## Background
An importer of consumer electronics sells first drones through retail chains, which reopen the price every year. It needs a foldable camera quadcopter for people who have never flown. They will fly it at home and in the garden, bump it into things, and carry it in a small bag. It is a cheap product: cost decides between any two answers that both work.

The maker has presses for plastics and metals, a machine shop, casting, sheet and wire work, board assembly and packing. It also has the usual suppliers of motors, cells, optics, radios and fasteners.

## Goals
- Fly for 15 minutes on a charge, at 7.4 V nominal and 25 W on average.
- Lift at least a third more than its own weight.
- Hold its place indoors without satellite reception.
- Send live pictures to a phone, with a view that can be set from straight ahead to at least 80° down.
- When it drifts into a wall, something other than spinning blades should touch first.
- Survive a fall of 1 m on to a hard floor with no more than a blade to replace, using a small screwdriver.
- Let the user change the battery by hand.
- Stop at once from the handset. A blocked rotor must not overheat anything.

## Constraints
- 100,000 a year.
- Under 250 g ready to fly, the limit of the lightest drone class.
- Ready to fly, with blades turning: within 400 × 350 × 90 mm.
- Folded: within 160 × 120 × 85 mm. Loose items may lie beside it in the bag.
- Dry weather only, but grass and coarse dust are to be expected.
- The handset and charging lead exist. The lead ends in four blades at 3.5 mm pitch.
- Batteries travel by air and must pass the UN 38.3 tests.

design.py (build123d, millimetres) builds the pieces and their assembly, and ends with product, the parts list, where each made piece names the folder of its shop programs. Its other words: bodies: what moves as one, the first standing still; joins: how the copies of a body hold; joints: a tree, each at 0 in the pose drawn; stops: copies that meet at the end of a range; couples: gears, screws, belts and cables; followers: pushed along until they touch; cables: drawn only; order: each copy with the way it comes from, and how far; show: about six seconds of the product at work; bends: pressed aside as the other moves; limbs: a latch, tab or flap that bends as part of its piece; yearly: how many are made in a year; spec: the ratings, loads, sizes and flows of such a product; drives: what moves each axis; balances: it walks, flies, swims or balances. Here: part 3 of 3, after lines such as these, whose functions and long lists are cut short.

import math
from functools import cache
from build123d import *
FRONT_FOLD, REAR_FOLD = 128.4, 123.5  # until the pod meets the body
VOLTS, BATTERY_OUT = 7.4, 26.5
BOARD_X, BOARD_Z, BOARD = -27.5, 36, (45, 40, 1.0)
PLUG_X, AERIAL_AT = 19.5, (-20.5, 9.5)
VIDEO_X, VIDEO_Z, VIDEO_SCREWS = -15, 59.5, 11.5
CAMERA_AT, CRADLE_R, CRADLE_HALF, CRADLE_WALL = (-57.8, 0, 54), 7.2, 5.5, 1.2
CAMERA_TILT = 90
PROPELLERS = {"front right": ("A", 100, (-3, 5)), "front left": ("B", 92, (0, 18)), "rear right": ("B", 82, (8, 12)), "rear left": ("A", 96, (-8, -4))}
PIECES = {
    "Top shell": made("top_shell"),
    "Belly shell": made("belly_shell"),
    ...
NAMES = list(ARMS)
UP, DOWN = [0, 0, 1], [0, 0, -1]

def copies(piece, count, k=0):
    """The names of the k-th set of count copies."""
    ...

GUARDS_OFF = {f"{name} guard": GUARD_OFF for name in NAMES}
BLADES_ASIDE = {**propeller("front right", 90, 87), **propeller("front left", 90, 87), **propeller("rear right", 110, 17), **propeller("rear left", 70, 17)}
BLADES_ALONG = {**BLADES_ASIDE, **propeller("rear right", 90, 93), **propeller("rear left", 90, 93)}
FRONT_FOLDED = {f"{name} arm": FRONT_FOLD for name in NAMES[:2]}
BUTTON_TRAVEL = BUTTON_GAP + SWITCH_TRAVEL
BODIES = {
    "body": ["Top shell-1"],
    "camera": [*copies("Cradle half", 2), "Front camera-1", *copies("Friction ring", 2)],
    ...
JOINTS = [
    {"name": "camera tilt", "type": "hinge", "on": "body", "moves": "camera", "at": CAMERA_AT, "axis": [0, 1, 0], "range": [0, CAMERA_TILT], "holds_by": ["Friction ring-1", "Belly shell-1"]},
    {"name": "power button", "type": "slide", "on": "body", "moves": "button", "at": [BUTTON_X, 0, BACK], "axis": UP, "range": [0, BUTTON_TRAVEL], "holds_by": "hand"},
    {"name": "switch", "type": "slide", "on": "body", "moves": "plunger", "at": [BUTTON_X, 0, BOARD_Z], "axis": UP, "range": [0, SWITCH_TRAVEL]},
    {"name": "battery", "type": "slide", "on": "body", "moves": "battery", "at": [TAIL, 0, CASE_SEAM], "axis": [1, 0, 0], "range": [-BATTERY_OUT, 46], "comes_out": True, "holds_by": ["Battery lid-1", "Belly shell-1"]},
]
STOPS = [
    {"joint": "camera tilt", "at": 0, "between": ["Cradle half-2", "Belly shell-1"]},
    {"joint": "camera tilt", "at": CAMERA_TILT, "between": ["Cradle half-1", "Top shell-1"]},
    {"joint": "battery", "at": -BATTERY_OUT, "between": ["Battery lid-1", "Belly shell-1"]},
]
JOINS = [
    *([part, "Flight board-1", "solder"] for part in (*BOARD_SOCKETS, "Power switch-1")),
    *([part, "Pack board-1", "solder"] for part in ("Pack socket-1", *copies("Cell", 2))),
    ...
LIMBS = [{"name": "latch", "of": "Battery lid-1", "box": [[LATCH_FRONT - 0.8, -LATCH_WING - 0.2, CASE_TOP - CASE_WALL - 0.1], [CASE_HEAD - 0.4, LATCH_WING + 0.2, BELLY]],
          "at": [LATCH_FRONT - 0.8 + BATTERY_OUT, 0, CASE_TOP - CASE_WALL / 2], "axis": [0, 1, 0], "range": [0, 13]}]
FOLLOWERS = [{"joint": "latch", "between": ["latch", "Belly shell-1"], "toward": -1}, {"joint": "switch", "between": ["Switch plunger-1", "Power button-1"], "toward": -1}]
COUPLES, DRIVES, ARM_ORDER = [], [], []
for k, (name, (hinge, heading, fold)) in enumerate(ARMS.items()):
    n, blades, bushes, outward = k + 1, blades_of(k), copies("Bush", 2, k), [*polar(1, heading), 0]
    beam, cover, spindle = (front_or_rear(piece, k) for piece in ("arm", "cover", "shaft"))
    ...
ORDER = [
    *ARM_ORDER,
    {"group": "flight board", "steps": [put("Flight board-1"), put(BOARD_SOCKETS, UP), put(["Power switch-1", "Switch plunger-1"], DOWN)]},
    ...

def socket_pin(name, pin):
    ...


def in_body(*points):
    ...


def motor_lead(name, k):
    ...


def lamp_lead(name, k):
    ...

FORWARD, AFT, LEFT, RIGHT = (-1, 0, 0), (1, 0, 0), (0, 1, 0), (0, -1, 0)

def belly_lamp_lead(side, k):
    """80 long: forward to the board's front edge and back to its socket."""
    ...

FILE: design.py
def video_cable():
    """90 long, in a loop under the video module and the flow camera."""
    way = in_body(((VIDEO_X + 8, 11, VIDEO_Z - 2.5), DOWN), ((-12, 10, 52.3), FORWARD), ((-36, 9, 54), FORWARD), ((-44, 0, 55), RIGHT), ((-36, -10, 54), AFT), ((-24, -11, 53), AFT), ((-18.5, -5.5, 52.5), LEFT))
    return {"d": 1.4, "finish": "grey plastic", "through": [*way, socket_pin("video", 1.5)]}


def camera_lead():
    """95 long. It hangs from the cradle to a place that is as far from its exit at either end of the tilt, and makes one loose turn on its way to the video module."""
    cradle = [["camera", Vector(CAMERA_AT) + (x, 0, 0), AFT] for x in (0.1, CRADLE_R)]
    way = in_body(((-41, -1, 41.5), AFT), ((-33, -7, 42), AFT), ((-27.5, 0, 42.5), LEFT), ((-35, 7.5, 44.5), FORWARD), ((-42.5, 1, 47.5), RIGHT), ((-35, -6, 49.5), AFT), ((VIDEO_X - 8.5, 0, VIDEO_Z - 2.5), UP))
    return {"d": 1.2, "finish": "black plastic", "through": [*cradle, *way]}


# Rails. VBAT: the pack's two cells, 7.4 V 1 Ah, 3.6 A in hover and 8.3 A at most, through the pack board's 10 A fuse and protection and the 10 A blade contacts.
# The pack's board balances the cells, at 13 mA. The USB charging lead plugs into the pack's socket, and is a product of its own, like the handset.
# The two middle blades carry the cells' tap and the pack's thermistor to the processor, which lands the craft when either cell falls to 3.3 V or the pack is hot.
# +3V3: the flight board's regulator, 0.1 A, for processor, inertial sensor, barometer and receiver, which sleep until the power button is pressed.
# Motors: from VBAT through a low-side transistor with a 3 A flyback diode and a 30 milliohm shunt; two leads each to the arm's 3 A socket. No brakes and no encoders.
# The processor reads each shunt and shortens the pulses at 2 A. A blocked rotor, which would draw 7 A, reaches that limit at under 40 % duty and is switched off after 0.2 s.
# Arm lamps: VBAT, 11 mA an arm, switched by one transistor; two leads each to the same socket. Belly lamps: 4 mA each, two leads each to the lamp socket.
# Video module: VBAT through a high-side transistor, 0.2 A, and a serial pair, in one four-core cable. It feeds the front camera by its lead and the flow camera by its ribbon.
# The emergency stop comes by radio and takes the drive from all four motor transistors, whose gates are pulled low.
CABLES = [
    *(lead(name, k) for name in NAMES for lead in (motor_lead, lamp_lead) for k in (0, 1)),
    *(belly_lamp_lead(side, k) for side in (1, -1) for k in (0, 1)),
    video_cable(),
    camera_lead(),
    {"d": 0.8, "finish": "grey plastic", "through": [["body", (BOARD_X + AERIAL_AT[0], AERIAL_AT[1], BOARD_Z + BOARD[2]), UP], ["body", (BOARD_X - 17, 11, 53), (0.6, 0.2, 1)], ["body", (BOARD_X - 5, 13, 58), (1, 0, 0)]]},  # 2.4 GHz aerial
]

SPIN = {f"{name} rotor": (-1 if PROPELLERS[name][0] == "A" else 1) * 1440 for name in NAMES}


def spun(pose):
    return {joint: value + SPIN.get(joint, 0) for joint, value in pose.items()}


product = {
    "name": "Folding camera quadcopter",
    "yearly": 100000,
    "pieces": PIECES,
    "bodies": BODIES,
    "joins": JOINS,
    "joints": JOINTS,
    "stops": STOPS,
    "couples": COUPLES,
    "drives": DRIVES,
    "limbs": LIMBS,
    "followers": FOLLOWERS,
    "bends": [[ring, "Top shell-1"] for ring in copies("Detent ring", 4)],
    "cables": CABLES,
    "order": ORDER,
    "show": [
        {"move": {"battery": -BATTERY_OUT}, "seconds": 0.6},
        {"move": {"power button": BUTTON_TRAVEL}, "seconds": 0.2},
        {"move": {"power button": 0}, "light": True, "seconds": 0.2},
        {"move": {**SPIN, "camera tilt": CAMERA_TILT}, "seconds": 2.5, "steady": True},
        {"move": {**spun(BLADES_ASIDE), **GUARDS_OFF, "camera tilt": 0}, "seconds": 0.6},
        {"move": FRONT_FOLDED, "seconds": 0.8},
        {"move": {f"{name} arm": 25 for name in NAMES[2:]}, "seconds": 0.2, "steady": True},
        {"move": {**spun(BLADES_ALONG), **{f"{name} arm": 45 for name in NAMES[2:]}}, "seconds": 0.3, "steady": True},
        {"move": {f"{name} arm": REAR_FOLD for name in NAMES[2:]}, "seconds": 0.6},
    ],
    "balances": True,
    "spec": {"size": [None, 367, None], "grams": 241, "volts": VOLTS, "watts": 25, "run_hours": 0.25},
}
